**Kick-off: guided compact pneumatic cylinder, 12 mm bore, 40 mm stroke**

Our online catalogue sells to small machine builders. They need a compact double-acting air cylinder that carries a gripper or pusher in and out without letting it turn. Nobody from us is there when the parcel is opened: a unit that sticks, or whose switch can't be changed in place, comes back.

**Volume and cost:** 10,000 a year over all strokes of this bore, so the other strokes should share most parts. Factory cost is at most €60, with fittings and switches.

**Duty**
- Air at 1.5 to 10 bar from the customer's 5/2 valve, which has adjustable exhaust throttles. Pressure test at 15 bar.
- Net thrust at 6 bar: at least 50 N out and 35 N back.
- Tool of 0.5 kg, centred on the bore axis, up to 20 mm ahead of its mounting face, in any attitude. It moves at 500 mm/s and stops inside the cylinder at both ends.
- The tool may twist with 0.1 N m. Free turn is at most 0.3° in total.
- Five million double strokes without regreasing, indoors, in light dust.

**Size, without tubes and leads:** 32 mm wide, 48 mm high with fittings, 95 mm long retracted, 190 g complete.

**Must fit**
- M5 air ports, 4 mm tube leaving in any direction.
- Machine side: two M4 screws on opposite corners of a 16 mm square, with a 9 mm centring sleeve on the bore axis; or two M3 bolts passed right through from the front.
- Tool side: four M3 on a 12 mm circle.
- Standard 8 mm series T-slot proximity switches, one signal at each end of the stroke, 24 V DC, M8 three-pin plugs. A switch must come out with the cylinder still bolted down.

## Design

### What half a kilogram at 500 mm/s asks

The sliding parts will add about 40 g to the tool, so each stop takes ½ × 0.54 × 0.5² = 0.067 J. I design for 0.07 J, with the air still pushing.

The bore gives 113 mm², or 68 N at 6 bar. I allow 7 N for seal friction, an estimate, which leaves 61 N out. The return force settles the rod:

- 8 mm rod: 63 mm², 38 − 7 = 31 N, too little.
- 6 mm rod: 85 mm², 51 − 7 = 44 N.

With the cylinder lying flat and fully out, the tool's 4.9 N acts 74 mm ahead of the rod bush. If the 6 mm rod carried it alone, it would see 362 N mm / 20.9 mm³ = 17 MPa.

### Choices weighed

I take 0.03 mm of play in each bush.

| Question | Option | Result |
|---|---|---|
| Stop the turning | Square 6 mm rod | 2 × 0.03 / 6 = 0.57° free turn, fails |
| | One guide rod, 11.3 mm off axis | (0.03 + 0.03) / 11.3 = 0.30°, nothing left for wear |
| | **Two guide rods, opposite each other** | 0.03 / 11.3 = 0.15° |
| Body | Milled from one block | T-slots cut in every unit, and a new program for each stroke |
| | **Hollow profile between two covers** | The die makes the slots and long holes; a stroke is a saw length |
| Body metal | Steel | About 23 cm³ in the barrel alone, 180 g of the 190 g allowed |
| | **Aluminium** | About 62 g, and the switches can read a magnet through it |
| End stops | Air cushioning | A seal and needle screw in covers already full of ports and seats |
| | **Elastic rings** | 0.9 mm of length at each end |

The cost aim decides for the profile.

### Four corners for six jobs

The 16 mm square has four corners, and they must hold guide rods, cover screws and machine mounting. The guides take one diagonal and the cover screws the other. The mounting thread goes inside the cover screws: M6 outside, M4 inside, and a 3.3 mm hole that passes an M3 bolt.

Two screws per cover are enough. At 10 bar the 14.8 mm register sees 172 N, and a stop blow adds up to 450 N, so each screw carries about 310 N. At 3.5 N m it clamps with about 2900 N, and half of that would do.

The body becomes 27.5 mm square. The T-slots sit 0.6 mm off centre, toward the guide holes. This leaves about 0.9 mm between a slot and the 9 mm screw counterbore; centred, it would be about 0.3 mm.

The barrel's thinnest wall round the pressure is 0.7 mm, between register and screw hole: 1 MPa × 7.4 / 0.7 = 11 MPa at 10 bar.

### Guides that stay inside

The 4 mm guide rods run in the front cover only, each in two lined bushes, 8 mm in all. Behind them they pass freely through 6 mm channels. At 57 mm long they still reach 3.2 mm behind the bushes at full stroke, and never leave the rear.

A twist of 0.1 N m puts 100 / 22.6 = 4.4 N on each rod. Over 45 mm of free length that is at most 40 MPa at the hollow yoke end.

All three bush seats are cut in one clamping, because the yoke ties the rods together and any error in spacing binds. A 2 mm dowel clocks each cover to the barrel.

### Stopping in 0.9 mm

Each cover holds a polyurethane ring of 10.4 × 7.2 × 3 mm, standing 0.9 mm proud. At about 50 MPa its stiffness is 50 × 44 / 3 ≈ 740 N/mm. Taking 70 N mm plus 113 N of air thrust, it gives about 0.62 mm and peaks near 450 N. Four grooves let air onto the whole piston face while it rests there.

The moving joints in that path are an M4 neck at 1.6 N m and an M3 yoke screw at 1.2 N m. With T / (0.2 d), each clamps with about 2000 N. I expect a good part of that to settle out, which is still to be tested.

### A piston 7.2 mm long

Two halves meet metal to metal on the rod's neck, so neither seal nor magnet is clamped. The rear half is a blind cap nut, which closes the leak path along the neck. It carries one two-lip seal and the ring magnet. The front half is a cup over the magnet, with an acetal guide band.

### Air past the rod bush

In the rear cover a 2 mm hole drops straight from the M5 port into the central gallery. In the front cover that line would hit the rod bush, so a 1.6 mm hole slants 20° and passes about 0.7 mm behind the seat.

### Pieces

| Piece | Material | Process and what it asks |
|---|---|---|
| Barrel | 6063-T6 | Extruded, sawn, ends machined, honed, anodised; constant section |
| Covers | 6063-T6 | Slices of solid profile, milled from three sides, anodised |
| Yoke plate | 6061-T6 | Milled from flat bar, anodised; notches with 1.3 mm corners |
| Cover screws | Steel 23MnB4 | Cold headed, rolled, drilled, tapped, hardened, zinc plated |
| Piston and guide rods | Stainless 303 | Turned, then ground |
| Piston halves | 6061-T6 | Turned; working diameters in one chucking |
| Seals, cushions | TPU | Injection moulded, gates off the sealing faces |
| Guide band | Acetal | Injection moulded, split to spring on |
| Label | PET | Die cut |

Bought: lined bushes, magnet, O-rings, dowels, yoke screws, swivelling elbows, straight fittings, ties, and reed switches with moulded plugs.

### Assembly and changing a switch

1. Press in the dowels. Build the piston on its rod and slide it into the greased bore through a fitting sleeve.
2. Fit the front cover with its bushes, seal, cushion and O-ring, then the rear cover. Tighten the cover screws to 3.5 N m.
3. Run the guide rods lightly onto the yoke and slide the group in. Retract, so that the bushes set the spacing. Hold each guide rod with a 2 mm key through the rear cover while its screw is tightened; hold the piston rod by its flats.
4. Pressure test, then add label, elbows and switches. Two straight fittings and the connection plan go in the box.

The slots continue as slightly larger notches through the yoke, so a slackened switch slides out forward. The front one leaves first.

### Check against the brief

| Target | Verdict |
|---|---|
| 12 mm bore, 40 mm stroke | Met: 54 − 2 × 3.4 − 7.2 = 40 mm between the cushions |
| Thrust 50 / 35 N | 61 / 44 N by calculation; friction to be tested |
| 1.5 bar | Not shown: 17 N out, 13 N back before friction. Lifting the tool back takes 5.3 N, and 7 N of friction would leave 0.4 N; to be tested, with lighter seal lips if it sticks |
| 10 bar, 15 bar test | 11 and 16 MPa in the barrel's thinnest wall; to be tested, before the elbows go on |
| 0.5 kg at 500 mm/s, any attitude | 0.067 J a stop and 17 MPa in the rod by calculation; cushions and bushes to be tested |
| Twist 0.1 N m | Met: 40 MPa, where 303 yields at about 190 MPa even annealed |
| Free turn 0.3° | Not shown yet: 0.15° at any stroke with 0.03 mm of play, but 0.06 mm reaches the limit. The bushes' bore tolerance and wear must be worked out, and the rods ground to suit; fully out, the full twist also bends the rods by up to about 0.3° each way |
| Five million strokes | To be tested, in light dust too: only the piston rod has a wiper, and the guide rods need their own if dust wears the bushes |
| Width 32 mm | Met with the elbows turned any way. They reach 14.3 mm from their swivel axis and their corners sweep a radius of 15 mm: 13.8 + 2 + 15 = 30.8 mm. A reach of 15.8 mm would miss by 0.8 mm when the two elbows point obliquely to opposite sides |
| Height 48, length 95 mm | Height met, 43 mm with the elbows. Length met, 85.5 mm with the rear elbow aimed sideways and at most 85.5 − 6 + 15 = 94.5 mm when it points back; a reach of 15.8 mm would miss by up to 1 mm there. The make of elbow is still to be chosen; if none is sold with a reach of 14.3 mm, I must ask the buyer whether 33 mm and 96 mm will do |
| 190 g | Met, about 165 g estimated |
| Ports, mounting, tool, switches, plugs | Sizes met: M5; M4 and 3.3 mm holes on the 16 mm square, 9 mm sleeve seat; four M3 on 12 mm; 5.2 mm slot mouths; M8, three pins. End signals to be tested; the rear lead is open, see below |
| Tube in any direction | Met all round, parallel to the port face, with the elbows. They can't send a tube straight up; the two straight M5 fittings in the box take their place for that. I buy these at most 20 mm tall above the port face: 27.5 + 20 = 47.5 mm high. They aren't in the model yet |
| Switch change in place | Met: fully out, the yoke leaves 44.5 mm for a 33.5 mm switch; retracted, only if the tool leaves the yoke's notch open |
| Shared parts | Met; only barrel and rods change length |
| €60 | Not costed; all parts and the assembly must be priced before release. The profile, double-duty headed screws and bought bushes serve it |

Still open, as the buyer must say whether his customers can take these on:

- **Throttles are essential.** Unthrottled, 113 N at 10 bar over 40 mm could bring about 4.5 J to a 0.07 J cushion. After venting, the exhaust throttles have no air to hold back on the first stroke, so the machine also needs a soft-start valve ahead of the 5/2 valve.
- **Short bushes.** Their play lets the yoke face move about 0.2 mm to each side at full stroke.
- **Pinch point.** The yoke closes to 4.5 mm from the cover with up to 85 N. The machine needs a guard.
- **No brake.** Vented, the cylinder holds no load. Where the tool could drop, the machine needs a pilot-operated check valve close to each port, with a hand bleed for the air that it traps, since air trapped on one side alone could throw the yoke back; how far the yoke moves before they shut is to be tested.
- **Leads.** The rear one leaves through the slot's rear end, so the mounting plate must stay clear of it; failing that, this switch must be turned round in another slot. Both must be tied out of the yoke's path.

A connection plan goes out with every cylinder. It shows the exhaust throttles, to be opened from nearly closed until the tool runs at 500 mm/s at most, the soft-start valve, and the check valves with their hand bleeds. It also calls for the guard. All these belong to the machine, so the model has none of them. I hold the release until the cost is known, the buyer has answered the open points above, and an elbow with the 14.3 mm reach is chosen or he has agreed to the larger sizes.

design.py (build123d, millimetres) builds the pieces and their assembly, and ends with product, the parts list, where each made piece names the folder of its shop programs. Its other words: bodies: what moves as one, the first standing still; joins: how the copies of a body hold; joints: a tree, each at 0 in the pose drawn; holds_by: the pair that keeps a setting, or hand, or load; stops: copies that meet at the end of a range; cables: drawn only; order: each copy with the way it comes from, and how far; show: about six seconds of the product at work; in_place: wound, tied or threaded where it sits; yearly: how many are made in a year; spec: the ratings, loads, sizes and flows of such a product; drives: what moves each axis; tools: tool points with their payload. Part 1 of 2:

FILE: design.py
"""Guided compact air cylinder, 12 mm bore and 40 mm stroke, with two push-in elbows and two slot sensors."""

import math

from build123d import *


# The cylinder's pieces are built along z, which points to the yoke; y points to the ports and x to the sensors.

# ---- Main sizes
BORE = 12
STROKE = 40
SIDE = 27.5
COVER_T = 10.5
BARREL_L = STROKE + 14
BODY_L = 2 * COVER_T + BARREL_L
PATTERN = 16  # square of the four corner holes
GUIDE_SPOTS = [(PATTERN / 2, PATTERN / 2), (-PATTERN / 2, -PATTERN / 2)]
SCREW_SPOTS = [(-PATTERN / 2, PATTERN / 2), (PATTERN / 2, -PATTERN / 2)]
PLAY = 0.03  # comes off each rod where it runs in a bush or slips through the piston
EDGE = 0.2  # broken edges
LEAD = 0.3  # lead-in of seats and rods
DRILL_POINT = 118
COARSE = {2.5: 0.45, 3: 0.5, 4: 0.7, 5: 0.8, 6: 1}  # ISO metric pitches

# ---- Section of barrel, covers and yoke
FLANK_R = 14  # the sides curve in toward top and bottom
FLANK_STRAIGHT = 14
CORNER_R = 1
SLOT_MOUTH = 5.2  # T-slot for 8 mm series proximity switches
SLOT_W = 6.5
SLOT_FLOOR = 8.4  # from the axis
SLOT_LIP = 11.75  # underside of the lips, from the axis
SLOT_R, SLOT_EDGE_R = 0.5, 0.5  # its corners, and the edges of its mouth, which a lead may lie on
SLOT_SHIFT = 0.6  # toward the guide hole, away from the screw's counterbore
SLOTS = [(0, SLOT_SHIFT), (180, SLOT_SHIFT), (270, -SLOT_SHIFT)]  # direction, shift
CHANNEL_D = 6  # the guide rods pass freely through these

# ---- Barrel
TIE_D = 6  # M6 for the cover screws
TIE_HOLE_D = 6.4  # ISO 273 fine
TIE_CLEAR_L, TIE_DEPTH = 8, 20  # room for the plain part of a screw's shank, and the end of the thread
REGISTER_D, REGISTER_L = 14.8, 2.6  # centres a cover; the O-ring seals on its floor
RING_CORD, RING_GAP = 1, 0.8  # the covers' O-rings, and what they are squeezed to
MOUTH_D, MOUTH_ANGLE = 12.6, 30  # leads in the piston's lips
MOUTH_L = (MOUTH_D - BORE) / 2 / math.tan(math.radians(MOUTH_ANGLE))
DOWEL_D, DOWEL_L, DOWEL_OUT = 2, 6, 2  # ISO 2338 m6, pressed into the barrel; it clocks a cover, which fits one way only
DOWEL_SPOT = (-2, 11)
DOWEL_DRILL_D, DOWEL_DRILL_L = 1.8, 5  # ahead of the reamer

# ---- Covers
SPIGOT_L, SPIGOT_PLAY = 2.5, 0.06  # the play leaves room for the anodising
PILOT_L = REGISTER_L - RING_GAP  # the part of the spigot that fits the barrel's register
NOSE_D = 12.3  # the rest of it carries the O-ring, slightly stretched, and its tip is the piston's hard stop
DOWEL_HOLE_D, DOWEL_HOLE_L = 2.05, 2.5
POCKET_D = 9  # counterbore of a cover screw
POCKET_L = 8.3
CENTRING_D = 9  # H9, for a standard 9 mm centring sleeve
CENTRING_L = 2.1
PORT_D = 5  # M5 air port
PORT_X = 2
PORT_FROM_END = 6
PORT_THREAD_L = 5
PORT_DRILL_L = 6.3
GALLERY_D = 7.2  # leads the air along the axis and through the cushion
REAR_GALLERY_L, FRONT_GALLERY_L = 9, 5  # from the spigot's tip
REAR_FEED_D, FRONT_FEED_D = 2, 1.6  # from the port into the gallery
FEED_L = 12.5  # from the port face
FEED_TILT, FEED_SHIFT = 20, 0.8  # the front one slants through its port's mouth and passes 0.7 behind the rod bush's seat
ROD_HOLE_D = 6.4  # ISO 273 fine
GUIDE_HOLE_D = 5
GLAND_D = 9.4  # groove of the rod seal
GLAND_L = 2.5
GLAND_LIP_D = 8.2  # the rod bush goes in through it
GLAND_LIP_L = 0.8

# ---- Wrapped bushes, sold oversize for H7 seats and drawn as pressed in; the anodising tightens the seats by 0.01, which PLAY allows for
ROD_BUSH_OD, ROD_BUSH_L = 8, 4
ROD_BUSH_SEAT = GLAND_LIP_L + GLAND_L + ROD_BUSH_L  # the seats' depths count from the outer face
ROD_SEAT_LEAD, ROD_SEAT_LEAD_ANGLE = 0.4, 14
GUIDE_BUSH_OD, GUIDE_BUSH_L, GUIDE_BUSH_SEAT = 5.5, 4, 8.5
GUIDE_BUSHES = 2  # in each seat, one behind the other
BUSH_JOINT = 0.1
BUSH_LEAD, BUSH_LEAD_ANGLE = 0.5, 20
SEAT_LEAD_ANGLE = 30

# ---- Cushions, 98 Shore A (about 50 MPa), each with its whole foot on metal and standing 0.9 proud
# Under 0.07 J at 10 bar one gives 0.63, a fifth of its height, with a peak of 450 N or 10 MPa.
CUSHION_OD, CUSHION_ID, CUSHION_T = 10.4, GALLERY_D, 3
CUSHION_SEAT_D, CUSHION_SEAT_L = 10.6, 2.1
CUSHION_BEAD_D, CUSHION_BEAD_L = 11.2, 0.8  # snaps into a groove at the floor of its seat
CUSHION_VENTS, CUSHION_VENT_W, CUSHION_VENT_L = 4, 1, 0.5

# ---- Cover screw
HEAD_D, HEAD_L = 8.3, 8
SOCKET_AF, SOCKET_L = 6.1, 3.5  # twelve points, for a 6 mm hexagon key
SOCKET_SINK = 0.55
SHANK_L, SHANK_PLAIN = 20, 9  # the outer thread begins where the inner one has ended
MOUNT_D, MOUNT_DEPTH = 4, 17  # M4 mounting thread inside the screw, to this depth below the cover's face
MOUNT_L = MOUNT_DEPTH - (POCKET_L - HEAD_L) - SOCKET_L

# ---- Yoke
YOKE_SIDE = 27
YOKE_T = 6
YOKE_GAP = 4.5  # it closes with up to 85 N and can pinch a finger; the guard belongs to the machine
YOKE_SLOT_R, YOKE_SLOT_ROOM = 1.3, 0.3  # its notches are milled, and so much larger than the slots that a sensor passes their round corners
YOKE_PILOT_L = 0.8  # each rod stands in a shallow pocket
YOKE_PILOT_PLAY = 0.1
TOOL_D, TOOL_CIRCLE, TOOL_HOLES, TOOL_START = 3, 12, 4, 45  # four M3 for the tool, on the diagonals
ACCESS_D = 5.8  # the heads of two M3 through bolts pass here into the cover screws
ROD_SCREW = dict(d=3, length=10, head_d=5.5, head_l=3, key=2.5, hole=3.4, relief=3.2, pocket_d=6, pocket_l=3.2)  # ISO 4762
GUIDE_SCREW = dict(d=2.5, length=10, head_d=4.5, head_l=2.5, key=2, hole=2.7, relief=2.6, pocket_d=5, pocket_l=2.8)  # ISO 4762

# ---- Rods, of cold-drawn bar
ROD_D = 6
ROD_FLATS_AF, ROD_FLATS_L = 4.9, 4  # for a 5 mm spanner
NECK_D, NECK_L = 4.2, 11.5  # centres both piston halves
NECK_THREAD_D, NECK_THREAD_L = 4, 7.5  # M4 at its end
GUIDE_D, GUIDE_L = 4, 57
GUIDE_SOCKET_AF, GUIDE_SOCKET_L = 2.05, 2.5  # in the free end: a 2 mm hexagon key holds the rod through the rear cover's open hole
GUIDE_SOCKET_DRILL_D, GUIDE_SOCKET_DRILL_L = 2.1, 4
ROD_RELIEF_L = 2.5  # the threads begin this deep, so that the yoke's screws stretch and keep their preload
ROD_TAP_L, ROD_DRILL_L = 9, 11

# ---- Piston
# The rear half is a cap nut on the rod's neck and carries the seal, so no air can pass along the neck. It clamps the front half, a cup over the magnet, against the rod's shoulder.
PISTON_L = BARREL_L - STROKE - 2 * (SPIGOT_L - CUSHION_SEAT_L + CUSHION_T)
HALF_D = 11.7
FLANGE_T = 1
SEAL_SEAT_D, SEAL_SEAT_L = 8, 2.5
HUB_D, HUB_L = 5.9, 2.1
HUB_END = FLANGE_T + SEAL_SEAT_L + HUB_L
CAP_D, CAP_L = 6.3, 8.5
CAP_AF, CAP_HEX_L = 5.5, 3
CAP_PILOT_L, CAP_TAP_L, CAP_DRILL_L = 3.5, 11, 12.2  # from the hub's end; its thread begins over a pitch past the neck's plain part
CUP_BORE, CUP_FLOOR = 8.7, PISTON_L - HUB_END
CUP_L = CUP_FLOOR + HUB_L
MAGNET_OD, MAGNET_ID, MAGNET_T = 8.5, 6, 2  # ordered to size, within 0.05
BAND_ID, BAND_OD, BAND_W, BAND_GROOVE_W = 10.4, 11.85, 2.1, 2.2
BAND_GAP = 0.8

# ---- Piston seal and rod seal, 90 Shore A
LIP_GRIP = 0.15  # a lip or foot stands this far into the face that it seals
LIP_LAND = 0.4
PISTON_LIP_GRIP, PISTON_LIP_T, PISTON_LIP_SPAN = 0.15, 0.5, 2.1  # as moulded; the foot's stretch on its seat carries the lips further out
SEAL_L, SEAL_FOOT_D = 2.3, 10  # the foot is wider than the lips, and takes the thrust
SEAL_NOTCH_D, SEAL_WEB_T = 10.4, 1  # the air gets under each lip by a notch
SEAL_VALLEY_D, SEAL_VALLEY_W = 11.5, 0.3  # between the lips; it holds grease
ROD_LIP_T, ROD_LIP_ROOT_T, ROD_LIP_L = 0.45, 0.7, 1.1  # both pressure lips, inner and outer
ROD_LIP_LAND, ROD_LIP_BACK = 0.5, 0.2
ROD_LIP_BLEND = 0.4
HEEL_D = 9.2  # stands clear of the groove's wall, with the gate's scar
WIPER_OUT = 0.9  # the wiper lip, ahead of the rod seal's heel
WIPER_D, WIPER_TIP_D = 7.6, 6.7

# ---- Places along the bore, retracted
PISTON_AT = COVER_T + SPIGOT_L - CUSHION_SEAT_L + CUSHION_T  # its rear face
SHOULDER_AT = PISTON_AT + PISTON_L
FRONT_AT = COVER_T + BARREL_L
YOKE_AT = BODY_L + YOKE_GAP
ROD_L = YOKE_AT + YOKE_PILOT_L - SHOULDER_AT

# ---- Label
LABEL_W, LABEL_L, LABEL_T, LABEL_R = 22.5, 19.5, 0.1, 0.6
LABEL_AT = COVER_T + 0.4

# ---- Push-in elbow: its seat on z = 0, the tube goes in from +x
TUBE_D = 4
ELBOW_THREAD_L = 3.5
ELBOW_WASHER_D, ELBOW_WASHER_T = 8.2, 0.8
ELBOW_AF, ELBOW_HEX_TOP = 8, 5.5
ELBOW_FLANGE_D, ELBOW_FLANGE_T = 8, 1
ELBOW_AXIS_H = 10.8
ELBOW_NECK_D, ELBOW_NECK_R = 5.8, 0.7  # and its blend into the flange
ELBOW_RIB_W, ELBOW_RIB_H = 1.5, 0.7
ELBOW_SOCKET = [(5, 6.8), (5.5, 7.8), (10.2, 8.1), (11.4, 7.8)]  # x, diameter
ELBOW_COLLAR_D, ELBOW_COLLAR_T = 7.4, 0.6
ELBOW_REACH = 14.3  # at most, so that it keeps to the width and length whichever way it points
RELEASE_L, RELEASE_W, RELEASE_T, RELEASE_CORNER_R, RELEASE_EDGE_R = 9.6, 7.9, 1.8, 3, 0.4
ELBOW_BORE, ELBOW_WAY_D = 2, 2.6  # through the stud and through the body
SWIVEL_D, SWIVEL_TOP, SWIVEL_BEAD_D, SWIVEL_BEAD_L = 3.9, 8.4, 4.4, 0.6
SWIVEL_RING_ID, SWIVEL_CORD, SWIVEL_STEP, SWIVEL_GROOVE_L = 3, 0.6, 7.2, 0.9
TUBE_STOP, TUBE_SEAL_AT, BACK_RING_AT, GRIPPER_AT, COLLAR_AT = 4.5, 6.2, 7.7, 8.6, 9  # along the socket
TUBE_WAY_D = 4.1
TUBE_SEAL_L, TUBE_SEAL_HEEL_D = 1.7, 5
CLAWS, CLAW_ROOT_D, CLAW_TIP_D, CLAW_SLIT, GRIPPER_T = 8, 5.1, 3.8, 0.3, 0.15
CATCH_D, CATCH_AT, CATCH_L = 5.6, 10.5, 0.3  # keeps the release ring in its collar
ELBOW_ROOM_D, RELEASE_SLEEVE_D = 6.2, 5.1
ELBOWS = [(PORT_FROM_END, -33, 45, 20), (BODY_L - PORT_FROM_END, -80, 30, 25)]  # place, then the turn of body, hexagon and release ring

# ---- Slot sensor: on the slot's floor at z = 0, its tip toward +x
SENSOR_L = 31.5
SENSOR_BELLY_W, SENSOR_BELLY_H, SENSOR_BELLY_R = 6.1, 3.1, 1.3
SENSOR_BACK_W, SENSOR_H, SENSOR_BACK_R = 4.7, 4.9, 0.6
SENSOR_LIFT = 0.1  # only the sleeve bears on the floor
SENSOR_SCREW_X = 28.2
SENSOR_NOSE_H = 2.6
SENSOR_LED_X, SENSOR_LED_D = 9.2, 3.2
SENSOR_LEAD_H = 2.6
GROMMET_D, GROMMET_L = 4, 2  # round the lead, where it leaves the housing
GROMMET_NECK_D, GROMMET_NECK_L = 3.4, 0.8
CLAMP_D, CLAMP_HEAD_D, CLAMP_RIM_D, CLAMP_RIM_T, CLAMP_TOP = 2.5, 5, 6.2, 0.5, 5.2
CLAMP_CROWN_R, CLAMP_SLOT_W, CLAMP_SLOT_L, CLAMP_TURN = 0.7, 0.7, 1, 40
CLAMP_TIP_H = 0.5
SLEEVE_D, SLEEVE_RIM_D, SLEEVE_RIM_FROM, SLEEVE_RIM_TO = 3.6, 4.6, 0.9, 1.5
BOARD_X, BOARD_L, BOARD_W, BOARD_T, BOARD_H = 3, 20, 3.2, 0.5, 2.7
CHIP_L, CHIP_W, LED_TOP = 1.6, 0.8, 3.7  # size 0603
WINDOW_FOOT_L = 5.2
REED_X, REED_L, REED_D, REED_H = 15, 10, 1.8, 1.7
REED_LEAD_PITCH, REED_LEAD_L, REED_LEAD_W = 11, 1.4, 0.5
SENSORS_AT = [3.7, 42.7]  # at each end of the stroke the magnet stands within 1 mm of a reed's middle

# ---- M8 plug, three pins: its mouth on z = 0, the lead leaves toward +z
PLUG_L = 35.5
PLUG_THREAD_D, PLUG_ROOT_D, PLUG_PITCH, PLUG_CREST, PLUG_THREAD_L = 8, 7, 1, 0.2, 5  # M8 x 1, IEC 61076-2-104; the helix is drawn as rings
PLUG_RING_D, PLUG_BAND_D, PLUG_RING_END = 9.4, 9.3, 11.5
KNURL_TEETH, KNURL_ROWS, KNURL_PITCH, KNURL_DEPTH = 20, 6, 0.85, 0.15
PLUG_BODY_D, PLUG_GRIP_D, PLUG_WAIST_D, PLUG_TAIL_D = 8.6, 9.1, 8.4, 7.9
PLUG_RIBS, PLUG_RIB_AT, PLUG_RIB_PITCH, PLUG_RIB_RAMP, PLUG_RIB_LAND = 4, 15, 1.8, 0.5, 0.6
PLUG_GRIP_END, PLUG_WAIST_AT = 25, 26.5
PLUG_RELIEFS, PLUG_RELIEF_AT, PLUG_RELIEF_PITCH, PLUG_RELIEF_W, PLUG_RELIEF_D, PLUG_RELIEF_WEB = 3, 28, 2.4, 1, 5.6, 1.2
PLUG_CUP_D, PLUG_CUP_BORE, PLUG_CUP_AT, PLUG_CUP_L = 6.5, 5.6, 0.4, 7
PIN_D, PIN_CIRCLE, PIN_ANGLES, PIN_START, PIN_END = 1, 3.4, (0, 90, 180), 1.5, 22  # the pattern keys the plug
PLUGS = [((41.5, 19.5, 4.4), 228, 4), ((61, 0, 3.2), 213, 38)]  # mouth, heading and rise of the tail

# ---- Leads and ties
LEAD_D = 3
LEAD_BEND_R = 3 * LEAD_D
FRONT_LEAD_LIFT = 50  # degrees, over the rear sensor's screw
TIE_W, TIE_T = 3.6, 1.2
TIE_HEAD_L, TIE_HEAD_W, TIE_HEAD_H, TIE_HEAD_R, TIE_STUB = 6.4, 6.2, 4.6, 0.5, 0.8
TIES = [((-1.5, -13.5, 5), (-7, 1, 0), (0, -4, -7)), ((-68, 72.5, 20.5), (4, 5, -1), (0, 0, 1))]  # middle, along the leads, toward the head
FRONT_LEAD = [(-19, 28.5, 13.5), (-20.5, 20, 11.5), (-20, 9.5, 9.5), (-15, -2.5, 7), (-9, -10.5, 5), (-1.5, -14.5, 3.5), (8, -13.5, 2), (15.5, -5.5, 1.5), (21.5, 4, 1.5),
              (29.5, 18.5, 2), (32.5, 42, 1.5), (30, 67.5, 2), (23, 88.5, 1.5), (11, 102, 2), (-2.5, 108.5, 2.5), (-15, 109, 4.5), (-34.5, 102, 10), (-51.5, 90, 15),
              (-67, 73.5, 19), (-77.5, 62, 20), (-85, 50, 20), (-90.5, 39, 20.5), (-95.5, 26, 20), (-100, 11.5, 18), (-104, -4.5, 13.5), (-103.5, -16, 9.5),
              (-100, -27.5, 5.5), (-92.5, -35.5, 3.5), (-84.5, -39.5, 4), (-75.5, -40.5, 6.5), (-65.5, -38.5, 11), (-51, -32, 20), (-36, -27.5, 27.5), (-17.5, -26, 32.5),
              (3, -24, 34.5), (21, -20.5, 33)]
REAR_LEAD = [(-11, -2.5, 14), (-9.5, -8, 11.5), (-5.5, -11.5, 8.5), (-1, -12.5, 6.5), (6.5, -11, 4.5), (13, -5, 3.5), (19.5, 4.5, 4.5), (28, 15.5, 7), (31, 35, 6),
             (32, 54, 5.5), (29, 73.5, 5), (20, 98, 4), (2, 113.5, 4), (-11.5, 115.5, 6), (-34, 106.5, 12.5), (-53.5, 89.5, 19), (-67, 73.5, 22), (-77.5, 55, 24),
             (-84.5, 42, 23), (-89, 32.5, 21), (-95.5, 19.5, 17), (-101.5, 8, 13), (-104, -3.5, 8.5), (-102.5, -13.5, 5), (-96.5, -21, 2.5), (-85.5, -26.5, 2.5),
             (-70, -28.5, 4.5), (-58, -28.5, 6), (-35.5, -27, 9), (-20.5, -25, 9.5), (-7, -21.5, 9.5), (6.5, -14, 8)]

UP = (Align.CENTER, Align.CENTER, Align.MIN)
DOWN = (Align.CENTER, Align.CENTER, Align.MAX)


# ---- Sketches and cutters that several pieces share
def outline(side):
    """A square with flat top and bottom, whose sides curve in toward them."""
    x, y = side / 2, FLANK_STRAIGHT / 2
    flat = x - FLANK_R + math.sqrt(FLANK_R**2 - (x - y) ** 2)
    with BuildSketch() as sketch:
        with BuildLine():
            Line((-flat, x), (flat, x))
            RadiusArc((flat, x), (x, y), FLANK_R)
            Line((x, y), (x, -y))
            RadiusArc((x, -y), (flat, -x), FLANK_R)
            Line((flat, -x), (-flat, -x))
            RadiusArc((-flat, -x), (-x, -y), FLANK_R)
            Line((-x, -y), (-x, y))
            RadiusArc((-x, y), (-flat, x), FLANK_R)
        make_face()
        fillet([v for v in sketch.vertices() if abs(v.Y) > y + 1], CORNER_R)
    return sketch.sketch


def slots(side, radius, room=0):
    """The three sensor slots; room enlarges them all round, behind their mouths."""
    outward = (Align.MIN, Align.CENTER)
    with BuildSketch() as one:
        with Locations((SLOT_FLOOR - room, 0)):
            RectangleRounded(SLOT_LIP - SLOT_FLOOR + 2 * room, SLOT_W + 2 * room, radius, align=outward)
        with Locations((SLOT_FLOOR + radius, 0)):
            Rectangle(side / 2 - SLOT_FLOOR, SLOT_MOUTH, align=outward)
        with Locations((side / 2, 0)):
            Rectangle(SLOT_W, FLANK_STRAIGHT, align=outward)
        fillet(one.vertices().filter_by_position(Axis.X, side / 2 - EDGE, side / 2 + EDGE).sort_by(Axis.Y)[1:-1], SLOT_EDGE_R)
    with BuildSketch() as sketch:
        with Locations(*[Rot(0, 0, angle) * Pos(0, shift) for angle, shift in SLOTS]):
            add(one.sketch)
    return sketch.sketch


def half_section(points, plane=Plane.XZ):
    """What a round piece is revolved from: (radius, z), or (x, radius) on another plane."""
    with BuildSketch(plane) as sketch:
        with BuildLine():
            Polyline(*points, close=True)
        make_face()
    return sketch.sketch


def tap_drill(d):
    return round(d - COARSE[d], 2)


def drilled(d, depth, thread=0, thread_depth=0, sink=0):
    """A blind hole down from z = 0 that ends in the drill's point, with its thread and countersink."""
    mouth = (thread or d) / 2
    points = [(0, 0), (mouth + sink, 0), (mouth, -sink)] if sink else [(0, 0), (mouth, 0)]
    if thread:
        points += [(mouth, -thread_depth), (d / 2, -thread_depth)]
    points += [(d / 2, -depth), (0, -depth - d / 2 / math.tan(math.radians(DRILL_POINT / 2)))]
    with BuildPart() as hole:
        revolve(half_section(points), Axis.Z)
    return hole.part


def seat(d, depth, lead=LEAD, angle=45):
    """A flat-bottomed bore down from z = 0, with its lead-in."""
    with BuildPart() as hole:
        revolve(half_section([(0, 0), (d / 2 + lead * math.tan(math.radians(angle)), 0), (d / 2, -lead), (d / 2, -depth), (0, -depth)]), Axis.Z)
    return hole.part


def on_face(z, way, spots=((0, 0),)):
    """Places for holes in the face at z that looks along way * z."""
    return [Pos(x, y, z) * Rot(0 if way > 0 else 180, 0, 0) for x, y in spots]


def plate(side, thickness, slot_radius, slot_room=0):
    """A slice of the section, with broken edges."""
    with BuildPart() as part:
        extrude(outline(side), thickness, dir=(0, 0, 1))
        chamfer(part.edges().group_by(Axis.Z)[0] + part.edges().group_by(Axis.Z)[-1], EDGE)
        extrude(slots(side, slot_radius, slot_room), thickness, dir=(0, 0, 1), mode=Mode.SUBTRACT)
    return part.part


def port_mouth(z):
    """The place for holes in the port face."""
    return Pos(PORT_X, SIDE / 2, z) * Rot(-90, 0, 0)


def cover(inward, gallery):
    """What both covers share: spigot, cushion seat, air gallery, dowel hole, screw pockets and port. The barrel lies toward inward * z."""
    inner, outer = (COVER_T, 0) if inward > 0 else (0, COVER_T)
    tip, pilot, nose = inner + inward * SPIGOT_L, (REGISTER_D - SPIGOT_PLAY) / 2, NOSE_D / 2
    spigot = [(0, 0), (pilot, 0), (pilot, PILOT_L - EDGE), (pilot - EDGE, PILOT_L), (nose, PILOT_L), (nose, SPIGOT_L - EDGE / 2), (nose - EDGE / 2, SPIGOT_L), (0, SPIGOT_L)]
    with BuildPart() as part:
        add(plate(SIDE, COVER_T, SLOT_R))
        revolve(half_section([(r, inner + inward * z) for r, z in spigot]), Axis.Z)
        with Locations(*on_face(tip, inward)):
            add(seat(CUSHION_SEAT_D, CUSHION_SEAT_L, EDGE / 2), mode=Mode.SUBTRACT)
            Cylinder(GALLERY_D / 2, gallery, align=DOWN, mode=Mode.SUBTRACT)
        with Locations(*on_face(tip - inward * CUSHION_SEAT_L, inward)):
            Cylinder(CUSHION_BEAD_D / 2, CUSHION_BEAD_L, align=UP, mode=Mode.SUBTRACT)
        with Locations(*on_face(inner, inward, [DOWEL_SPOT])):
            add(drilled(DOWEL_HOLE_D, DOWEL_HOLE_L, sink=LEAD), mode=Mode.SUBTRACT)
        with Locations(*on_face(outer, -inward, SCREW_SPOTS)):
            add(seat(POCKET_D, POCKET_L, EDGE / 2), mode=Mode.SUBTRACT)
            Cylinder(TIE_HOLE_D / 2, COVER_T, align=DOWN, mode=Mode.SUBTRACT)
        with Locations(port_mouth(outer + inward * PORT_FROM_END)):
            add(drilled(tap_drill(PORT_D), PORT_DRILL_L, PORT_D, PORT_THREAD_L, EDGE), mode=Mode.SUBTRACT)
    return part.part


def yoke_screw_hole(screw):
    """The relieved, tapped hole in a rod's end."""
    with BuildPart() as hole:
        add(drilled(tap_drill(screw["d"]), ROD_DRILL_L, screw["d"], ROD_TAP_L))
        add(drilled(screw["relief"], ROD_RELIEF_L, sink=EDGE / 2))
    return hole.part


# ---- Fixed pieces
def make_barrel():
    with BuildPart() as barrel:
        extrude(outline(SIDE), BARREL_L, dir=(0, 0, 1))
        extrude(slots(SIDE, SLOT_R), BARREL_L, dir=(0, 0, 1), mode=Mode.SUBTRACT)
        with BuildSketch():
            Circle(BORE / 2)  # honed to Ra 0.4 or finer
            with Locations(*GUIDE_SPOTS):
                Circle(CHANNEL_D / 2)
            with Locations(*SCREW_SPOTS):
                Circle(tap_drill(TIE_D) / 2)
        extrude(amount=BARREL_L, mode=Mode.SUBTRACT)
        for z, way in ((0, -1), (BARREL_L, 1)):
            with Locations(*on_face(z, way)):
                add(seat(REGISTER_D, REGISTER_L, LEAD, SEAT_LEAD_ANGLE), mode=Mode.SUBTRACT)
            with Locations(*on_face(z - way * REGISTER_L, way)):
                Cone(BORE / 2, MOUTH_D / 2, MOUTH_L, align=DOWN, mode=Mode.SUBTRACT)
            with Locations(*on_face(z, way, SCREW_SPOTS)):
                add(drilled(TIE_HOLE_D, TIE_CLEAR_L, sink=EDGE / 2), mode=Mode.SUBTRACT)
                Cylinder(TIE_D / 2, TIE_DEPTH, align=DOWN, mode=Mode.SUBTRACT)
            with Locations(*on_face(z, way, [DOWEL_SPOT])):
                add(drilled(DOWEL_DRILL_D, DOWEL_DRILL_L), mode=Mode.SUBTRACT)
                add(seat(DOWEL_D, DOWEL_L - DOWEL_OUT), mode=Mode.SUBTRACT)
    return barrel.part


def make_rear_cover():
    with BuildPart() as part:
        add(cover(1, REAR_GALLERY_L))
        with Locations(port_mouth(PORT_FROM_END)):
            add(drilled(REAR_FEED_D, FEED_L), mode=Mode.SUBTRACT)
        with Locations(*on_face(0, -1)):
            add(seat(CENTRING_D, CENTRING_L, EDGE / 2), mode=Mode.SUBTRACT)
        with Locations(*on_face(0, -1, GUIDE_SPOTS)):
            add(seat(CHANNEL_D, COVER_T, EDGE / 2), mode=Mode.SUBTRACT)
    return part.part


def front_feed():
    """The place of the slanted air passage."""
    return port_mouth(COVER_T - PORT_FROM_END + FEED_SHIFT) * Rot(FEED_TILT, 0, 0)


def make_front_cover():
    gland_floor = COVER_T - GLAND_LIP_L - GLAND_L
    with BuildPart() as part:
        add(cover(-1, FRONT_GALLERY_L))
        with Locations(front_feed()):
            add(drilled(FRONT_FEED_D, FEED_L), mode=Mode.SUBTRACT)
        with Locations(*on_face(COVER_T, 1, GUIDE_SPOTS)):
            add(seat(GUIDE_BUSH_OD, GUIDE_BUSH_SEAT, BUSH_LEAD, SEAT_LEAD_ANGLE), mode=Mode.SUBTRACT)
            Cylinder(GUIDE_HOLE_D / 2, COVER_T, align=DOWN, mode=Mode.SUBTRACT)
        with Locations(*on_face(COVER_T, 1)):
            Cylinder(ROD_HOLE_D / 2, COVER_T, align=DOWN, mode=Mode.SUBTRACT)
            add(seat(GLAND_LIP_D, GLAND_LIP_L), mode=Mode.SUBTRACT)
        with Locations(*on_face(gland_floor, 1)):
            Cylinder(GLAND_D / 2, GLAND_L, align=UP, mode=Mode.SUBTRACT)
            add(seat(ROD_BUSH_OD, ROD_BUSH_L, ROD_SEAT_LEAD, ROD_SEAT_LEAD_ANGLE), mode=Mode.SUBTRACT)
    return part.part


def socket():
    """Twelve points: two hexagons, 30 degrees apart."""
    with BuildSketch() as sketch:
        for turn in (0, 30):
            RegularPolygon(SOCKET_AF / 2, 6, major_radius=False, rotation=turn)
    return sketch.sketch


def cover_screw_head():
    """Its section from the bearing face, over the rim, into the socket's countersink."""
    r, flats = HEAD_D / 2, SOCKET_AF / 2
    return [(r - EDGE, 0), (r, EDGE), (r, HEAD_L - EDGE), (r - EDGE, HEAD_L), (flats + SOCKET_SINK, HEAD_L), (flats, HEAD_L - SOCKET_SINK), (0, HEAD_L - SOCKET_SINK)]


def make_cover_screw():
    """A hollow collar screw; the head bears on z = 0."""
    shank, tip = TIE_D / 2, COARSE[TIE_D] / 2
    with BuildPart() as screw:
        revolve(half_section([(0, -SHANK_L), (shank - tip, -SHANK_L), (shank, tip - SHANK_L), (shank, 0), *cover_screw_head()]), Axis.Z)
        extrude(Plane.XY.offset(HEAD_L) * socket(), SOCKET_L, dir=(0, 0, -1), mode=Mode.SUBTRACT)
        with Locations((0, 0, HEAD_L - SOCKET_L)):
            add(seat(MOUNT_D, MOUNT_L, EDGE), mode=Mode.SUBTRACT)
            Cylinder(tap_drill(MOUNT_D) / 2, HEAD_L + SHANK_L, align=DOWN, mode=Mode.SUBTRACT)  # passes an M3 through bolt
    return screw.part


def make_cushion():
    """An elastic end stop; the vents let air onto the whole piston while it rests there."""
    r, hole, bead = CUSHION_OD / 2, CUSHION_ID / 2, CUSHION_BEAD_D / 2
    with BuildPart() as cushion:
        revolve(half_section([(hole, 0), (bead - LEAD, 0), (bead, LEAD), (bead, CUSHION_BEAD_L), (r, CUSHION_BEAD_L), (r, CUSHION_T), (hole, CUSHION_T)]), Axis.Z)
        with BuildSketch(Plane.XY.offset(CUSHION_T)):
            with PolarLocations(r, CUSHION_VENTS):
                Rectangle(r, CUSHION_VENT_W)
        extrude(amount=-CUSHION_VENT_L, mode=Mode.SUBTRACT)
    return cushion.part


def rod_seal_section():
    """The pressure lips open toward z = 0, the wiper stands ahead of the heel."""
    rod, out, heel, tip = ROD_D / 2, GLAND_D / 2, ROD_LIP_L + ROD_LIP_BLEND, GLAND_L + WIPER_OUT
    lip, free = rod - LIP_GRIP, rod + LIP_GRIP
    inner_lip = [(free, heel), (lip, ROD_LIP_LAND), (rod, ROD_LIP_BACK), (rod + ROD_LIP_T, ROD_LIP_BACK), (rod + ROD_LIP_ROOT_T, ROD_LIP_L)]
    outer_lip = [(out - ROD_LIP_ROOT_T, ROD_LIP_L), (out - ROD_LIP_T, 0), (out + LIP_GRIP, 0), (out + LIP_GRIP, ROD_LIP_LAND), (HEEL_D / 2, heel)]
    wiper = [(HEEL_D / 2, GLAND_L), (WIPER_D / 2, GLAND_L), (WIPER_TIP_D / 2, tip), (lip, tip), (free, GLAND_L - ROD_LIP_BACK)]
    return inner_lip + outer_lip + wiper


def make_rod_seal():
    with BuildPart() as seal:
        revolve(half_section(rod_seal_section()), Axis.Z)
    return seal.part


def make_label():
    with BuildPart() as label:
        with BuildSketch():
            RectangleRounded(LABEL_W, LABEL_L, LABEL_R)
        extrude(amount=LABEL_T)
    return label.part


# ---- Moving pieces
def make_yoke_plate():
    with BuildPart() as yoke:
        add(plate(YOKE_SIDE, YOKE_T, YOKE_SLOT_R, YOKE_SLOT_ROOM))
        for screw, rod, spots in ((ROD_SCREW, ROD_D, [(0, 0)]), (GUIDE_SCREW, GUIDE_D, GUIDE_SPOTS)):
            with Locations(*on_face(YOKE_T, 1, spots)):
                add(seat(screw["pocket_d"], screw["pocket_l"], EDGE), mode=Mode.SUBTRACT)
                Cylinder(screw["hole"] / 2, YOKE_T, align=DOWN, mode=Mode.SUBTRACT)
            with Locations(*on_face(0, -1, spots)):
                add(seat(rod + YOKE_PILOT_PLAY, YOKE_PILOT_L), mode=Mode.SUBTRACT)
        with Locations(*on_face(YOKE_T, 1, SCREW_SPOTS)):
            add(seat(ACCESS_D, YOKE_T, EDGE), mode=Mode.SUBTRACT)
        with Locations(*on_face(YOKE_T, 1, tool_spots())):
            add(seat(TOOL_D, YOKE_T, EDGE), mode=Mode.SUBTRACT)
    return yoke.part


def tool_spots():
    return [(p.position.X, p.position.Y) for p in PolarLocations(TOOL_CIRCLE / 2, TOOL_HOLES, TOOL_START)]


def make_piston_rod():
    """The shoulder that the piston bears on lies on z = 0."""
    r, neck, end, tip = (ROD_D - PLAY) / 2, (NECK_D - PLAY) / 2, NECK_THREAD_D / 2, COARSE[NECK_THREAD_D] / 2
    with BuildPart() as rod:
        revolve(half_section([(0, -NECK_L), (end - tip, -NECK_L), (end, tip - NECK_L), (end, NECK_THREAD_L - NECK_L), (neck, NECK_THREAD_L - NECK_L + LEAD), (neck, 0), (r, 0),
                              (r, ROD_L - 2 * LEAD), (r - LEAD, ROD_L), (0, ROD_L)]), Axis.Z)
        with BuildSketch(Plane.XY.offset(ROD_L)):
            with GridLocations(0, ROD_FLATS_AF + ROD_D, 1, 2):
                Rectangle(ROD_D, ROD_D)
        extrude(amount=-ROD_FLATS_L, mode=Mode.SUBTRACT)
        with Locations((0, 0, ROD_L)):
            add(yoke_screw_hole(ROD_SCREW), mode=Mode.SUBTRACT)
    return rod.part


def make_guide_rod():
    r = (GUIDE_D - PLAY) / 2
    with BuildPart() as rod:
        revolve(half_section([(0, 0), (r - LEAD, 0), (r, 2 * LEAD), (r, GUIDE_L - EDGE / 2), (r - EDGE / 2, GUIDE_L), (0, GUIDE_L)]), Axis.Z)
        with Locations((0, 0, GUIDE_L)):
            add(yoke_screw_hole(GUIDE_SCREW), mode=Mode.SUBTRACT)
        with Locations(*on_face(0, -1)):
            add(drilled(GUIDE_SOCKET_DRILL_D, GUIDE_SOCKET_DRILL_L, sink=LEAD), mode=Mode.SUBTRACT)
        with BuildSketch():
            RegularPolygon(GUIDE_SOCKET_AF / 2, 6, major_radius=False)
        extrude(amount=GUIDE_SOCKET_L, mode=Mode.SUBTRACT)
    return rod.part


def make_front_piston_half():
    """A cup over the magnet, with the guide band's groove; its rim is one flank of the seal's groove. The face that meets the cushion lies on z = 0."""
    r, edge = HALF_D / 2, EDGE / 2
    with BuildPart() as half:
        revolve(half_section([(0, 0), (r - edge, 0), (r, edge), (r, CUP_L - edge), (r - edge, CUP_L), (0, CUP_L)]), Axis.Z)
        with BuildSketch(Plane.XY.offset(CUP_L / 2)):
            Circle(r)
            Circle(BAND_ID / 2, mode=Mode.SUBTRACT)
        extrude(amount=BAND_GROOVE_W / 2, both=True, mode=Mode.SUBTRACT)
        with Locations(*on_face(CUP_L, 1)):
            add(seat(CUP_BORE, HUB_L, LEAD, SEAT_LEAD_ANGLE), mode=Mode.SUBTRACT)
        with Locations(*on_face(0, -1)):
            add(seat(NECK_D, CUP_L), mode=Mode.SUBTRACT)
    return half.part


def rear_half_steps():
    """Hub, seal seat and flange, as (radius, z) from the hub's end."""
    r, seal, hub, step, edge = HALF_D / 2, SEAL_SEAT_D / 2, HUB_D / 2, FLANGE_T + SEAL_SEAT_L, EDGE / 2
    return [(hub - edge, HUB_END), (hub, HUB_END - edge), (hub, step), (seal - EDGE, step), (seal, step - LEAD), (seal, FLANGE_T), (r - edge, FLANGE_T), (r, FLANGE_T - edge)]


def make_rear_piston_half():
    """Seal and magnet slide on over the hub, whose end clamps the front half. The face that meets the cushion lies on z = 0."""
    r, cap, edge = HALF_D / 2, CAP_D / 2, EDGE / 2
    with BuildPart() as half:
        revolve(half_section([(0, HUB_END), *rear_half_steps(), (r, edge), (r - edge, 0), (cap, 0), (cap, LEAD - CAP_L), (cap - LEAD, -CAP_L), (0, -CAP_L)]), Axis.Z)
        with BuildSketch(Plane.XY.offset(-CAP_L)):
            Circle(CAP_D)
            RegularPolygon(CAP_AF / 2, 6, major_radius=False, mode=Mode.SUBTRACT)
        extrude(amount=CAP_HEX_L, mode=Mode.SUBTRACT)
        with Locations((0, 0, HUB_END)):
            add(drilled(tap_drill(NECK_THREAD_D), CAP_DRILL_L, NECK_THREAD_D, CAP_TAP_L), mode=Mode.SUBTRACT)
            add(seat(NECK_D, CAP_PILOT_L, LEAD, SEAT_LEAD_ANGLE), mode=Mode.SUBTRACT)
    return half.part


def piston_seal_section():
    """One half, from the valley round the lip and the foot to the bore."""
    lip, tip = BORE / 2 + PISTON_LIP_GRIP, PISTON_LIP_SPAN / 2
    return [(SEAL_VALLEY_D / 2, SEAL_VALLEY_W / 2), (lip, tip - LIP_LAND), (lip, tip), (lip - PISTON_LIP_T, tip), (SEAL_NOTCH_D / 2, SEAL_WEB_T / 2),
            (SEAL_FOOT_D / 2, SEAL_L / 2), (SEAL_SEAT_D / 2 - LIP_GRIP, SEAL_L / 2)]


def make_piston_seal():
    half = piston_seal_section()
    with BuildPart() as seal:
        revolve(half_section(half + [(r, -z) for r, z in reversed(half)]), Axis.Z)
    return seal.part


def make_guide_band():
    with BuildPart() as band:
        with BuildSketch():
            Circle(BAND_OD / 2)
            Circle(BAND_ID / 2, mode=Mode.SUBTRACT)
        extrude(amount=BAND_W / 2, both=True)
        with Locations((0, BAND_OD / 2, 0)):
            Box(BAND_GAP, BAND_OD / 2, 2 * BAND_W, mode=Mode.SUBTRACT)  # it opens here to spring into its groove
    return band.part


# ---- Standard parts
def make_ring_magnet():
    with BuildPart() as magnet:
        Cylinder(MAGNET_OD / 2, MAGNET_T)
        Cylinder(MAGNET_ID / 2, MAGNET_T, mode=Mode.SUBTRACT)
        fillet(magnet.edges().filter_by(GeomType.CIRCLE), EDGE)
    return magnet.part


def wrapped_bush(bore, od, length):
    r, out, lead, nose = bore / 2, od / 2, LEAD / 3, od / 2 - BUSH_LEAD * math.tan(math.radians(BUSH_LEAD_ANGLE))
    with BuildPart() as bush:
        revolve(half_section([(r + lead, 0), (nose, 0), (out, BUSH_LEAD), (out, length - BUSH_LEAD), (nose, length), (r + lead, length), (r, length - lead), (r, lead)]), Axis.Z)
        with Locations((0, -out, 0)):
            Box(BUSH_JOINT, od, length, align=UP, mode=Mode.SUBTRACT)
    return bush.part


def make_rod_bush():
    return wrapped_bush(ROD_D, ROD_BUSH_OD, ROD_BUSH_L)


def make_guide_bush():
    return wrapped_bush(GUIDE_D, GUIDE_BUSH_OD, GUIDE_BUSH_L)


def o_ring(bore, cord):
    with BuildPart() as ring:
        Torus((bore + cord) / 2, cord / 2)
    return ring.part


def make_cover_o_ring():
    return o_ring(BORE, RING_CORD)


def make_dowel():
    with BuildPart() as pin:
        Cylinder(DOWEL_D / 2, DOWEL_L, align=UP)
        chamfer(pin.edges().filter_by(GeomType.CIRCLE), EDGE)
    return pin.part


def cap_screw(d, length, head_d, head_l, key, **_):
    with BuildPart() as screw:
        Cylinder(head_d / 2, head_l, align=UP)
        Cylinder(d / 2, length, align=DOWN)
        chamfer(screw.edges().group_by(Axis.Z)[0] + screw.edges().group_by(Axis.Z)[-1], d / 10)
        with BuildSketch(Plane.XY.offset(head_l)):
            RegularPolygon(key / 2, 6, major_radius=False)
        extrude(amount=-0.55 * head_l, mode=Mode.SUBTRACT)
    return screw.part


def make_rod_screw():
    return cap_screw(**ROD_SCREW)


def make_guide_screw():
    return cap_screw(**GUIDE_SCREW)


def chamfered_hexagon(af, height):
    corner = af / math.sqrt(3)
    rise = (corner - af / 2) * 0.8
    with BuildPart() as part:
        with BuildSketch():
            RegularPolygon(af / 2, 6, major_radius=False)
        extrude(amount=height)
        rim = [(0, 0), (af / 2 - 0.02, 0), (corner + 0.02, rise), (corner + 0.02, height - rise), (af / 2 - 0.02, height), (0, height)]
        revolve(half_section(rim), Axis.Z, mode=Mode.INTERSECT)
    return part.part


# ---- Push-in elbow, bought as a unit
TUBE_AXIS = Axis((0, 0, ELBOW_AXIS_H), (1, 0, 0))
TUBE_PLANE = Plane((0, 0, ELBOW_AXIS_H), x_dir=(1, 0, 0), z_dir=(0, -1, 0))
SOCKET_END = ELBOW_SOCKET[-1][0]
COLLAR_BARB = [(COLLAR_AT + 1, ELBOW_ROOM_D / 2), (COLLAR_AT + 2, ELBOW_ROOM_D / 2 + LEAD), (COLLAR_AT + 2, ELBOW_ROOM_D / 2)]
BEAD_AT = ELBOW_HEX_TOP + ELBOW_FLANGE_T / 2


def make_elbow_stud():
    r, tip = PORT_D / 2, COARSE[PORT_D] / 2
    with BuildPart() as stud:
        with Locations((0, 0, ELBOW_WASHER_T)):
            add(chamfered_hexagon(ELBOW_AF, ELBOW_HEX_TOP - ELBOW_WASHER_T))
        revolve(half_section([(0, -ELBOW_THREAD_L), (r - tip, -ELBOW_THREAD_L), (r, tip - ELBOW_THREAD_L), (r, ELBOW_WASHER_T), (0, ELBOW_WASHER_T)]), Axis.Z)
        revolve(half_section([(0, ELBOW_HEX_TOP), (SWIVEL_D / 2, ELBOW_HEX_TOP), (SWIVEL_D / 2, BEAD_AT), (SWIVEL_BEAD_D / 2, BEAD_AT), (SWIVEL_D / 2, BEAD_AT + SWIVEL_BEAD_L), (SWIVEL_D / 2, SWIVEL_STEP),
                              (SWIVEL_RING_ID / 2, SWIVEL_STEP), (SWIVEL_RING_ID / 2, SWIVEL_TOP), (0, SWIVEL_TOP)]), Axis.Z)  # the body swivels on this
        Cylinder(ELBOW_BORE / 2, 2 * SWIVEL_TOP, mode=Mode.SUBTRACT)
    return stud.part


def make_elbow_washer():
    with BuildPart() as washer:
        Cylinder(ELBOW_WASHER_D / 2, ELBOW_WASHER_T, align=UP)
        fillet(washer.edges().filter_by(GeomType.CIRCLE), EDGE)
        Cylinder(PORT_D / 2, ELBOW_WASHER_T, align=UP, mode=Mode.SUBTRACT)
    return washer.part


def make_elbow_o_ring():
    return o_ring(SWIVEL_RING_ID, SWIVEL_CORD)


def make_elbow_body():
    foot, r = ELBOW_HEX_TOP + PLAY, ELBOW_NECK_D / 2
    rib, socket_at, rib_end = r + ELBOW_RIB_H, ELBOW_SOCKET[0][0], ELBOW_SOCKET[1][0]
    with BuildPart() as body:
        with Locations((0, 0, foot)):
            Cylinder(ELBOW_FLANGE_D / 2, ELBOW_FLANGE_T, align=UP)
            Cylinder(r - 0.01, ELBOW_AXIS_H - foot, align=UP)
        fillet(body.edges().filter_by(GeomType.CIRCLE).group_by(Axis.Z)[1].sort_by(SortBy.RADIUS)[0], ELBOW_NECK_R)
        with BuildSketch(TUBE_PLANE):
            with BuildLine():
                Polyline((-r, 0), (SOCKET_END, 0), *[(x, d / 2) for x, d in reversed(ELBOW_SOCKET)], (socket_at, r), (0, r))
                RadiusArc((0, r), (-r, 0), -r)
            make_face()
        revolve(axis=TUBE_AXIS)
        with BuildSketch(TUBE_PLANE) as spine:  # a rib over the outside of the bend
            with BuildLine():
                Polyline((-rib, foot + ELBOW_FLANGE_T - ELBOW_AXIS_H), (-rib, rib), (rib_end, rib), (rib_end, 0), (0, 0), (0, foot + ELBOW_FLANGE_T - ELBOW_AXIS_H), close=True)
            make_face()
            fillet(spine.vertices().group_by(Axis.X)[0].sort_by(Axis.Y)[-1], rib)
        extrude(amount=ELBOW_RIB_W / 2, both=True)
        # swivel bore, air way and tube socket
        for d, start, end in ((SWIVEL_D + 2 * PLAY, foot, SWIVEL_STEP + SWIVEL_GROOVE_L), (SWIVEL_BEAD_D + 2 * PLAY, BEAD_AT - PLAY, BEAD_AT + SWIVEL_BEAD_L + PLAY),
                              (SWIVEL_RING_ID + 2 * PLAY, foot, SWIVEL_TOP + EDGE / 2), (ELBOW_BORE, foot, ELBOW_AXIS_H)):
            with Locations((0, 0, start)):
                Cylinder(d / 2, end - start, align=UP, mode=Mode.SUBTRACT)
        way = ELBOW_WAY_D / 2
        revolve(half_section([(-way, 0), (-way, way), (TUBE_STOP, way), (TUBE_STOP, TUBE_WAY_D / 2), (TUBE_SEAL_AT, TUBE_WAY_D / 2), (TUBE_SEAL_AT, ELBOW_ROOM_D / 2),
                              *COLLAR_BARB, (SOCKET_END, ELBOW_ROOM_D / 2), (SOCKET_END, 0)], TUBE_PLANE), TUBE_AXIS, mode=Mode.SUBTRACT)
    return body.part


def tube_ring(points):
    with BuildPart() as ring:
        revolve(half_section(points, TUBE_PLANE), TUBE_AXIS)
    return ring.part


def make_elbow_tube_seal():
    lip, out, end = TUBE_D / 2 - LIP_GRIP, ELBOW_ROOM_D / 2 + LIP_GRIP, TUBE_SEAL_AT + TUBE_SEAL_L
    return tube_ring([(TUBE_SEAL_AT, lip), (TUBE_SEAL_AT, out), (end, out), (end, TUBE_SEAL_HEEL_D / 2), (TUBE_SEAL_AT + LIP_LAND, lip)])


def make_elbow_back_ring():
    """It backs the seal, and its cone gives the claws room to open."""
    r, out, end = TUBE_WAY_D / 2, ELBOW_ROOM_D / 2, COLLAR_AT - GRIPPER_T
    return tube_ring([(BACK_RING_AT, r), (BACK_RING_AT, out), (end, out), (end, CLAW_ROOT_D / 2 + GRIPPER_T), (BACK_RING_AT + LIP_LAND, r)])

def make_elbow_gripper():
    """A ring of claws that lean inward and bite the tube when it is pulled."""
    tip, root, out, back = CLAW_TIP_D / 2, CLAW_ROOT_D / 2, ELBOW_ROOM_D / 2, COLLAR_AT - GRIPPER_T
    with BuildPart() as gripper:
        add(tube_ring([(COLLAR_AT, out), (back, out), (back, root), (GRIPPER_AT, tip), (GRIPPER_AT + GRIPPER_T, tip), (COLLAR_AT, root)]))
        with BuildSketch(Plane.YZ.offset(GRIPPER_AT).shift_origin((GRIPPER_AT, 0, ELBOW_AXIS_H))):
            with PolarLocations(tip, CLAWS):
                Rectangle(root - tip + LEAD, CLAW_SLIT)
        extrude(amount=COLLAR_AT - BACK_RING_AT, both=True, mode=Mode.SUBTRACT)
    return gripper.part


def make_elbow_collar():
    out, inner, end = ELBOW_ROOM_D / 2, RELEASE_SLEEVE_D / 2 + PLAY, SOCKET_END + ELBOW_COLLAR_T
    return tube_ring([(COLLAR_AT, out), *COLLAR_BARB, (SOCKET_END, out), (SOCKET_END, ELBOW_COLLAR_D / 2), (end - EDGE, ELBOW_COLLAR_D / 2), (end, ELBOW_COLLAR_D / 2 - EDGE), (end, inner),
                      (CATCH_AT, inner), (CATCH_AT, CATCH_D / 2 + PLAY), (COLLAR_AT, CATCH_D / 2 + PLAY)])


def make_elbow_release_ring():
    r, sleeve, back = TUBE_WAY_D / 2, RELEASE_SLEEVE_D / 2, ELBOW_REACH - RELEASE_T
    with BuildPart() as ring:
        with BuildSketch(Plane((back, 0, ELBOW_AXIS_H), x_dir=(0, 0, 1), z_dir=(1, 0, 0))):
            Circle(RELEASE_L / 2)
            Rectangle(RELEASE_L, RELEASE_W, mode=Mode.INTERSECT)
            fillet(vertices(), RELEASE_CORNER_R)
        extrude(amount=RELEASE_T)
        fillet(ring.faces().sort_by(Axis.X)[-1].edges(), RELEASE_EDGE_R)
        add(tube_ring([(COLLAR_AT, 0), (COLLAR_AT, r + EDGE), (CATCH_AT - CATCH_L, CATCH_D / 2), (CATCH_AT, CATCH_D / 2), (CATCH_AT, sleeve), (back, sleeve), (back, 0)]))
        add(tube_ring([(GRIPPER_AT, 0), (GRIPPER_AT, r), (ELBOW_REACH - EDGE, r), (ELBOW_REACH, r + EDGE), (ELBOW_REACH, 0)]), mode=Mode.SUBTRACT)
    return ring.part


# ---- Slot sensor with its plug, bought as a unit
CLAMP_RIM_H = SLOT_LIP - SLOT_FLOOR - CLAMP_RIM_T
SLEEVE_SECTION = [(0, 0), (SLEEVE_D / 2, 0), (SLEEVE_D / 2, SLEEVE_RIM_FROM), (SLEEVE_RIM_D / 2, SLEEVE_RIM_FROM), (SLEEVE_RIM_D / 2, SLEEVE_RIM_TO), (SLEEVE_D / 2, SLEEVE_RIM_TO),
                  (SLEEVE_D / 2, SENSOR_NOSE_H), (0, SENSOR_NOSE_H)]


def make_sensor_board():
    with BuildPart() as board:
        with Locations((BOARD_X + BOARD_L / 2, 0, BOARD_H)):
            Box(BOARD_L, BOARD_W, BOARD_T, align=UP)
        with Locations((SENSOR_LED_X, 0, BOARD_H + BOARD_T), (REED_X, 0, BOARD_H + BOARD_T)):
            Box(CHIP_L, CHIP_W, LED_TOP - BOARD_H - BOARD_T, align=UP)  # LED and its resistor
    return board.part


def make_sensor_reed():
    with BuildPart() as reed:
        with Locations(Pos(REED_X, 0, REED_H) * Rot(0, 90, 0)):
            Cylinder(REED_D / 2, REED_L)
            fillet(reed.edges().filter_by(GeomType.CIRCLE), REED_D / 3)
        with Locations(*[(REED_X + way * REED_LEAD_PITCH / 2, 0, BOARD_H) for way in (-1, 1)]):
            Box(REED_LEAD_L, REED_LEAD_W, BOARD_H - REED_H + REED_LEAD_W / 2, align=DOWN)  # its two leads, soldered to the board
    return reed.part


def make_sensor_window():
    with BuildPart() as window:
        with Locations((SENSOR_LED_X, 0, SENSOR_H)):
            Cylinder(SENSOR_LED_D / 2, SENSOR_H - LED_TOP, align=DOWN)
        with Locations((SENSOR_LED_X, 0, LED_TOP)):
            Box(WINDOW_FOOT_L, SENSOR_LED_D, BOARD_T, align=UP)  # its foot is moulded in
    return window.part


def make_sensor_grommet():
    r, hole, neck = GROMMET_D / 2, LEAD_D / 2, GROMMET_NECK_D / 2
    root = [(0, r), (0, neck), (GROMMET_NECK_L, neck), (GROMMET_NECK_L, r), (2 * GROMMET_NECK_L, r), (2 * GROMMET_NECK_L, hole)]  # moulded into the housing
    with BuildPart() as grommet:
        revolve(half_section([(-GROMMET_L, hole), (-GROMMET_L, r - LEAD), (LEAD - GROMMET_L, r), *root], Plane((0, 0, SENSOR_LEAD_H), x_dir=(1, 0, 0), z_dir=(0, -1, 0))),
                Axis((0, 0, SENSOR_LEAD_H), (1, 0, 0)))
    return grommet.part


def make_sensor_sleeve():
    with BuildPart() as sleeve:
        revolve(half_section(SLEEVE_SECTION), Axis.Z)
        Cylinder(CLAMP_D / 2, SENSOR_NOSE_H, align=UP, mode=Mode.SUBTRACT)
    return sleeve.part


def make_sensor_screw():
    """Backed out of its sleeve, it presses its rim under the slot's lips and the sleeve onto the floor."""
    top = CLAMP_RIM_H + CLAMP_RIM_T
    with BuildPart() as screw:
        revolve(half_section([(0, CLAMP_TIP_H), (CLAMP_D / 2, CLAMP_TIP_H), (CLAMP_D / 2, CLAMP_RIM_H), (CLAMP_RIM_D / 2, CLAMP_RIM_H), (CLAMP_RIM_D / 2, top),
                              (CLAMP_HEAD_D / 2, top), (CLAMP_HEAD_D / 2, CLAMP_TOP), (0, CLAMP_TOP)]), Axis.Z)
        fillet(screw.edges().group_by(Axis.Z)[-1], CLAMP_CROWN_R)
        with BuildSketch(Plane.XY.offset(CLAMP_TOP)):
            Rectangle(CLAMP_HEAD_D, CLAMP_SLOT_W, rotation=CLAMP_TURN)
            Rectangle(CLAMP_SLOT_W, CLAMP_HEAD_D / 2, rotation=CLAMP_TURN)
        extrude(amount=-CLAMP_SLOT_L, mode=Mode.SUBTRACT)
    return screw.part


def make_sensor_housing():
    inside = [make_sensor_board(), make_sensor_reed(), make_sensor_window(), make_sensor_grommet()]
    with BuildPart() as housing:
        with BuildSketch(Plane.YZ):
            with Locations((0, SENSOR_LIFT)):
                RectangleRounded(SENSOR_BELLY_W, SENSOR_BELLY_H, SENSOR_BELLY_R, align=(Align.CENTER, Align.MIN))
            with Locations((0, SENSOR_H)):
                RectangleRounded(SENSOR_BACK_W, SENSOR_H / 2, SENSOR_BACK_R, align=(Align.CENTER, Align.MAX))
        extrude(amount=SENSOR_L)
        with BuildSketch(Plane.XY.offset(SENSOR_NOSE_H)):  # room for the screw's head
            with Locations((SENSOR_SCREW_X + CLAMP_RIM_D / 2, 0)):
                SlotCenterToCenter(CLAMP_RIM_D, CLAMP_RIM_D + EDGE)
        extrude(amount=SENSOR_H, mode=Mode.SUBTRACT)
        with BuildPart(mode=Mode.PRIVATE) as sleeve:
            revolve(half_section(SLEEVE_SECTION), Axis.Z)
        with Locations((SENSOR_SCREW_X, 0, 0)):
            add(sleeve.part, mode=Mode.SUBTRACT)
        with Locations(Pos(0, 0, SENSOR_LEAD_H) * Rot(0, 90, 0)):
            Cylinder(LEAD_D / 2, BOARD_X, align=UP, mode=Mode.SUBTRACT)
        for part in inside:  # moulded round these
            add(part, mode=Mode.SUBTRACT)
    return housing.part


def pin_spots():
    return [(PIN_CIRCLE / 2 * math.cos(math.radians(a)), PIN_CIRCLE / 2 * math.sin(math.radians(a))) for a in PIN_ANGLES]


def make_plug_body():
    cup, r, grip, start = PLUG_CUP_D / 2, PLUG_BODY_D / 2, PLUG_GRIP_D / 2, PLUG_RING_END + EDGE / 2
    ribs = []
    for k in range(PLUG_RIBS):
        z = PLUG_RIB_AT + k * PLUG_RIB_PITCH
        ribs += [(r, z), (grip, z + PLUG_RIB_RAMP)] + ([(grip, z + PLUG_RIB_RAMP + PLUG_RIB_LAND)] if k < PLUG_RIBS - 1 else [])
    with BuildPart() as body:
        revolve(half_section([(0, PLUG_CUP_AT), (cup, PLUG_CUP_AT), (cup, start), (r, start), *ribs, (grip, PLUG_GRIP_END), (PLUG_WAIST_D / 2, PLUG_WAIST_AT),
                              (PLUG_TAIL_D / 2, PLUG_L - LEAD), (PLUG_TAIL_D / 2 - LEAD, PLUG_L), (0, PLUG_L)]), Axis.Z)
        for k in range(PLUG_RELIEFS):  # slots that let the tail bend
            with BuildSketch(Plane.XY.offset(PLUG_RELIEF_AT + k * PLUG_RELIEF_PITCH)):
                Circle(grip)
                Circle(PLUG_RELIEF_D / 2, mode=Mode.SUBTRACT)
                Rectangle(2 * PLUG_GRIP_D, PLUG_RELIEF_WEB, rotation=90 * k, mode=Mode.SUBTRACT)
            extrude(amount=PLUG_RELIEF_W, mode=Mode.SUBTRACT)
        Cylinder(PLUG_CUP_BORE / 2, PLUG_CUP_L, align=UP, mode=Mode.SUBTRACT)
        with Locations(*pin_spots()):
            Cylinder(PIN_D / 2, PIN_END, align=UP, mode=Mode.SUBTRACT)
        with Locations((0, 0, PIN_END)):
            Cylinder(LEAD_D / 2, PLUG_L, align=UP, mode=Mode.SUBTRACT)
    return body.part
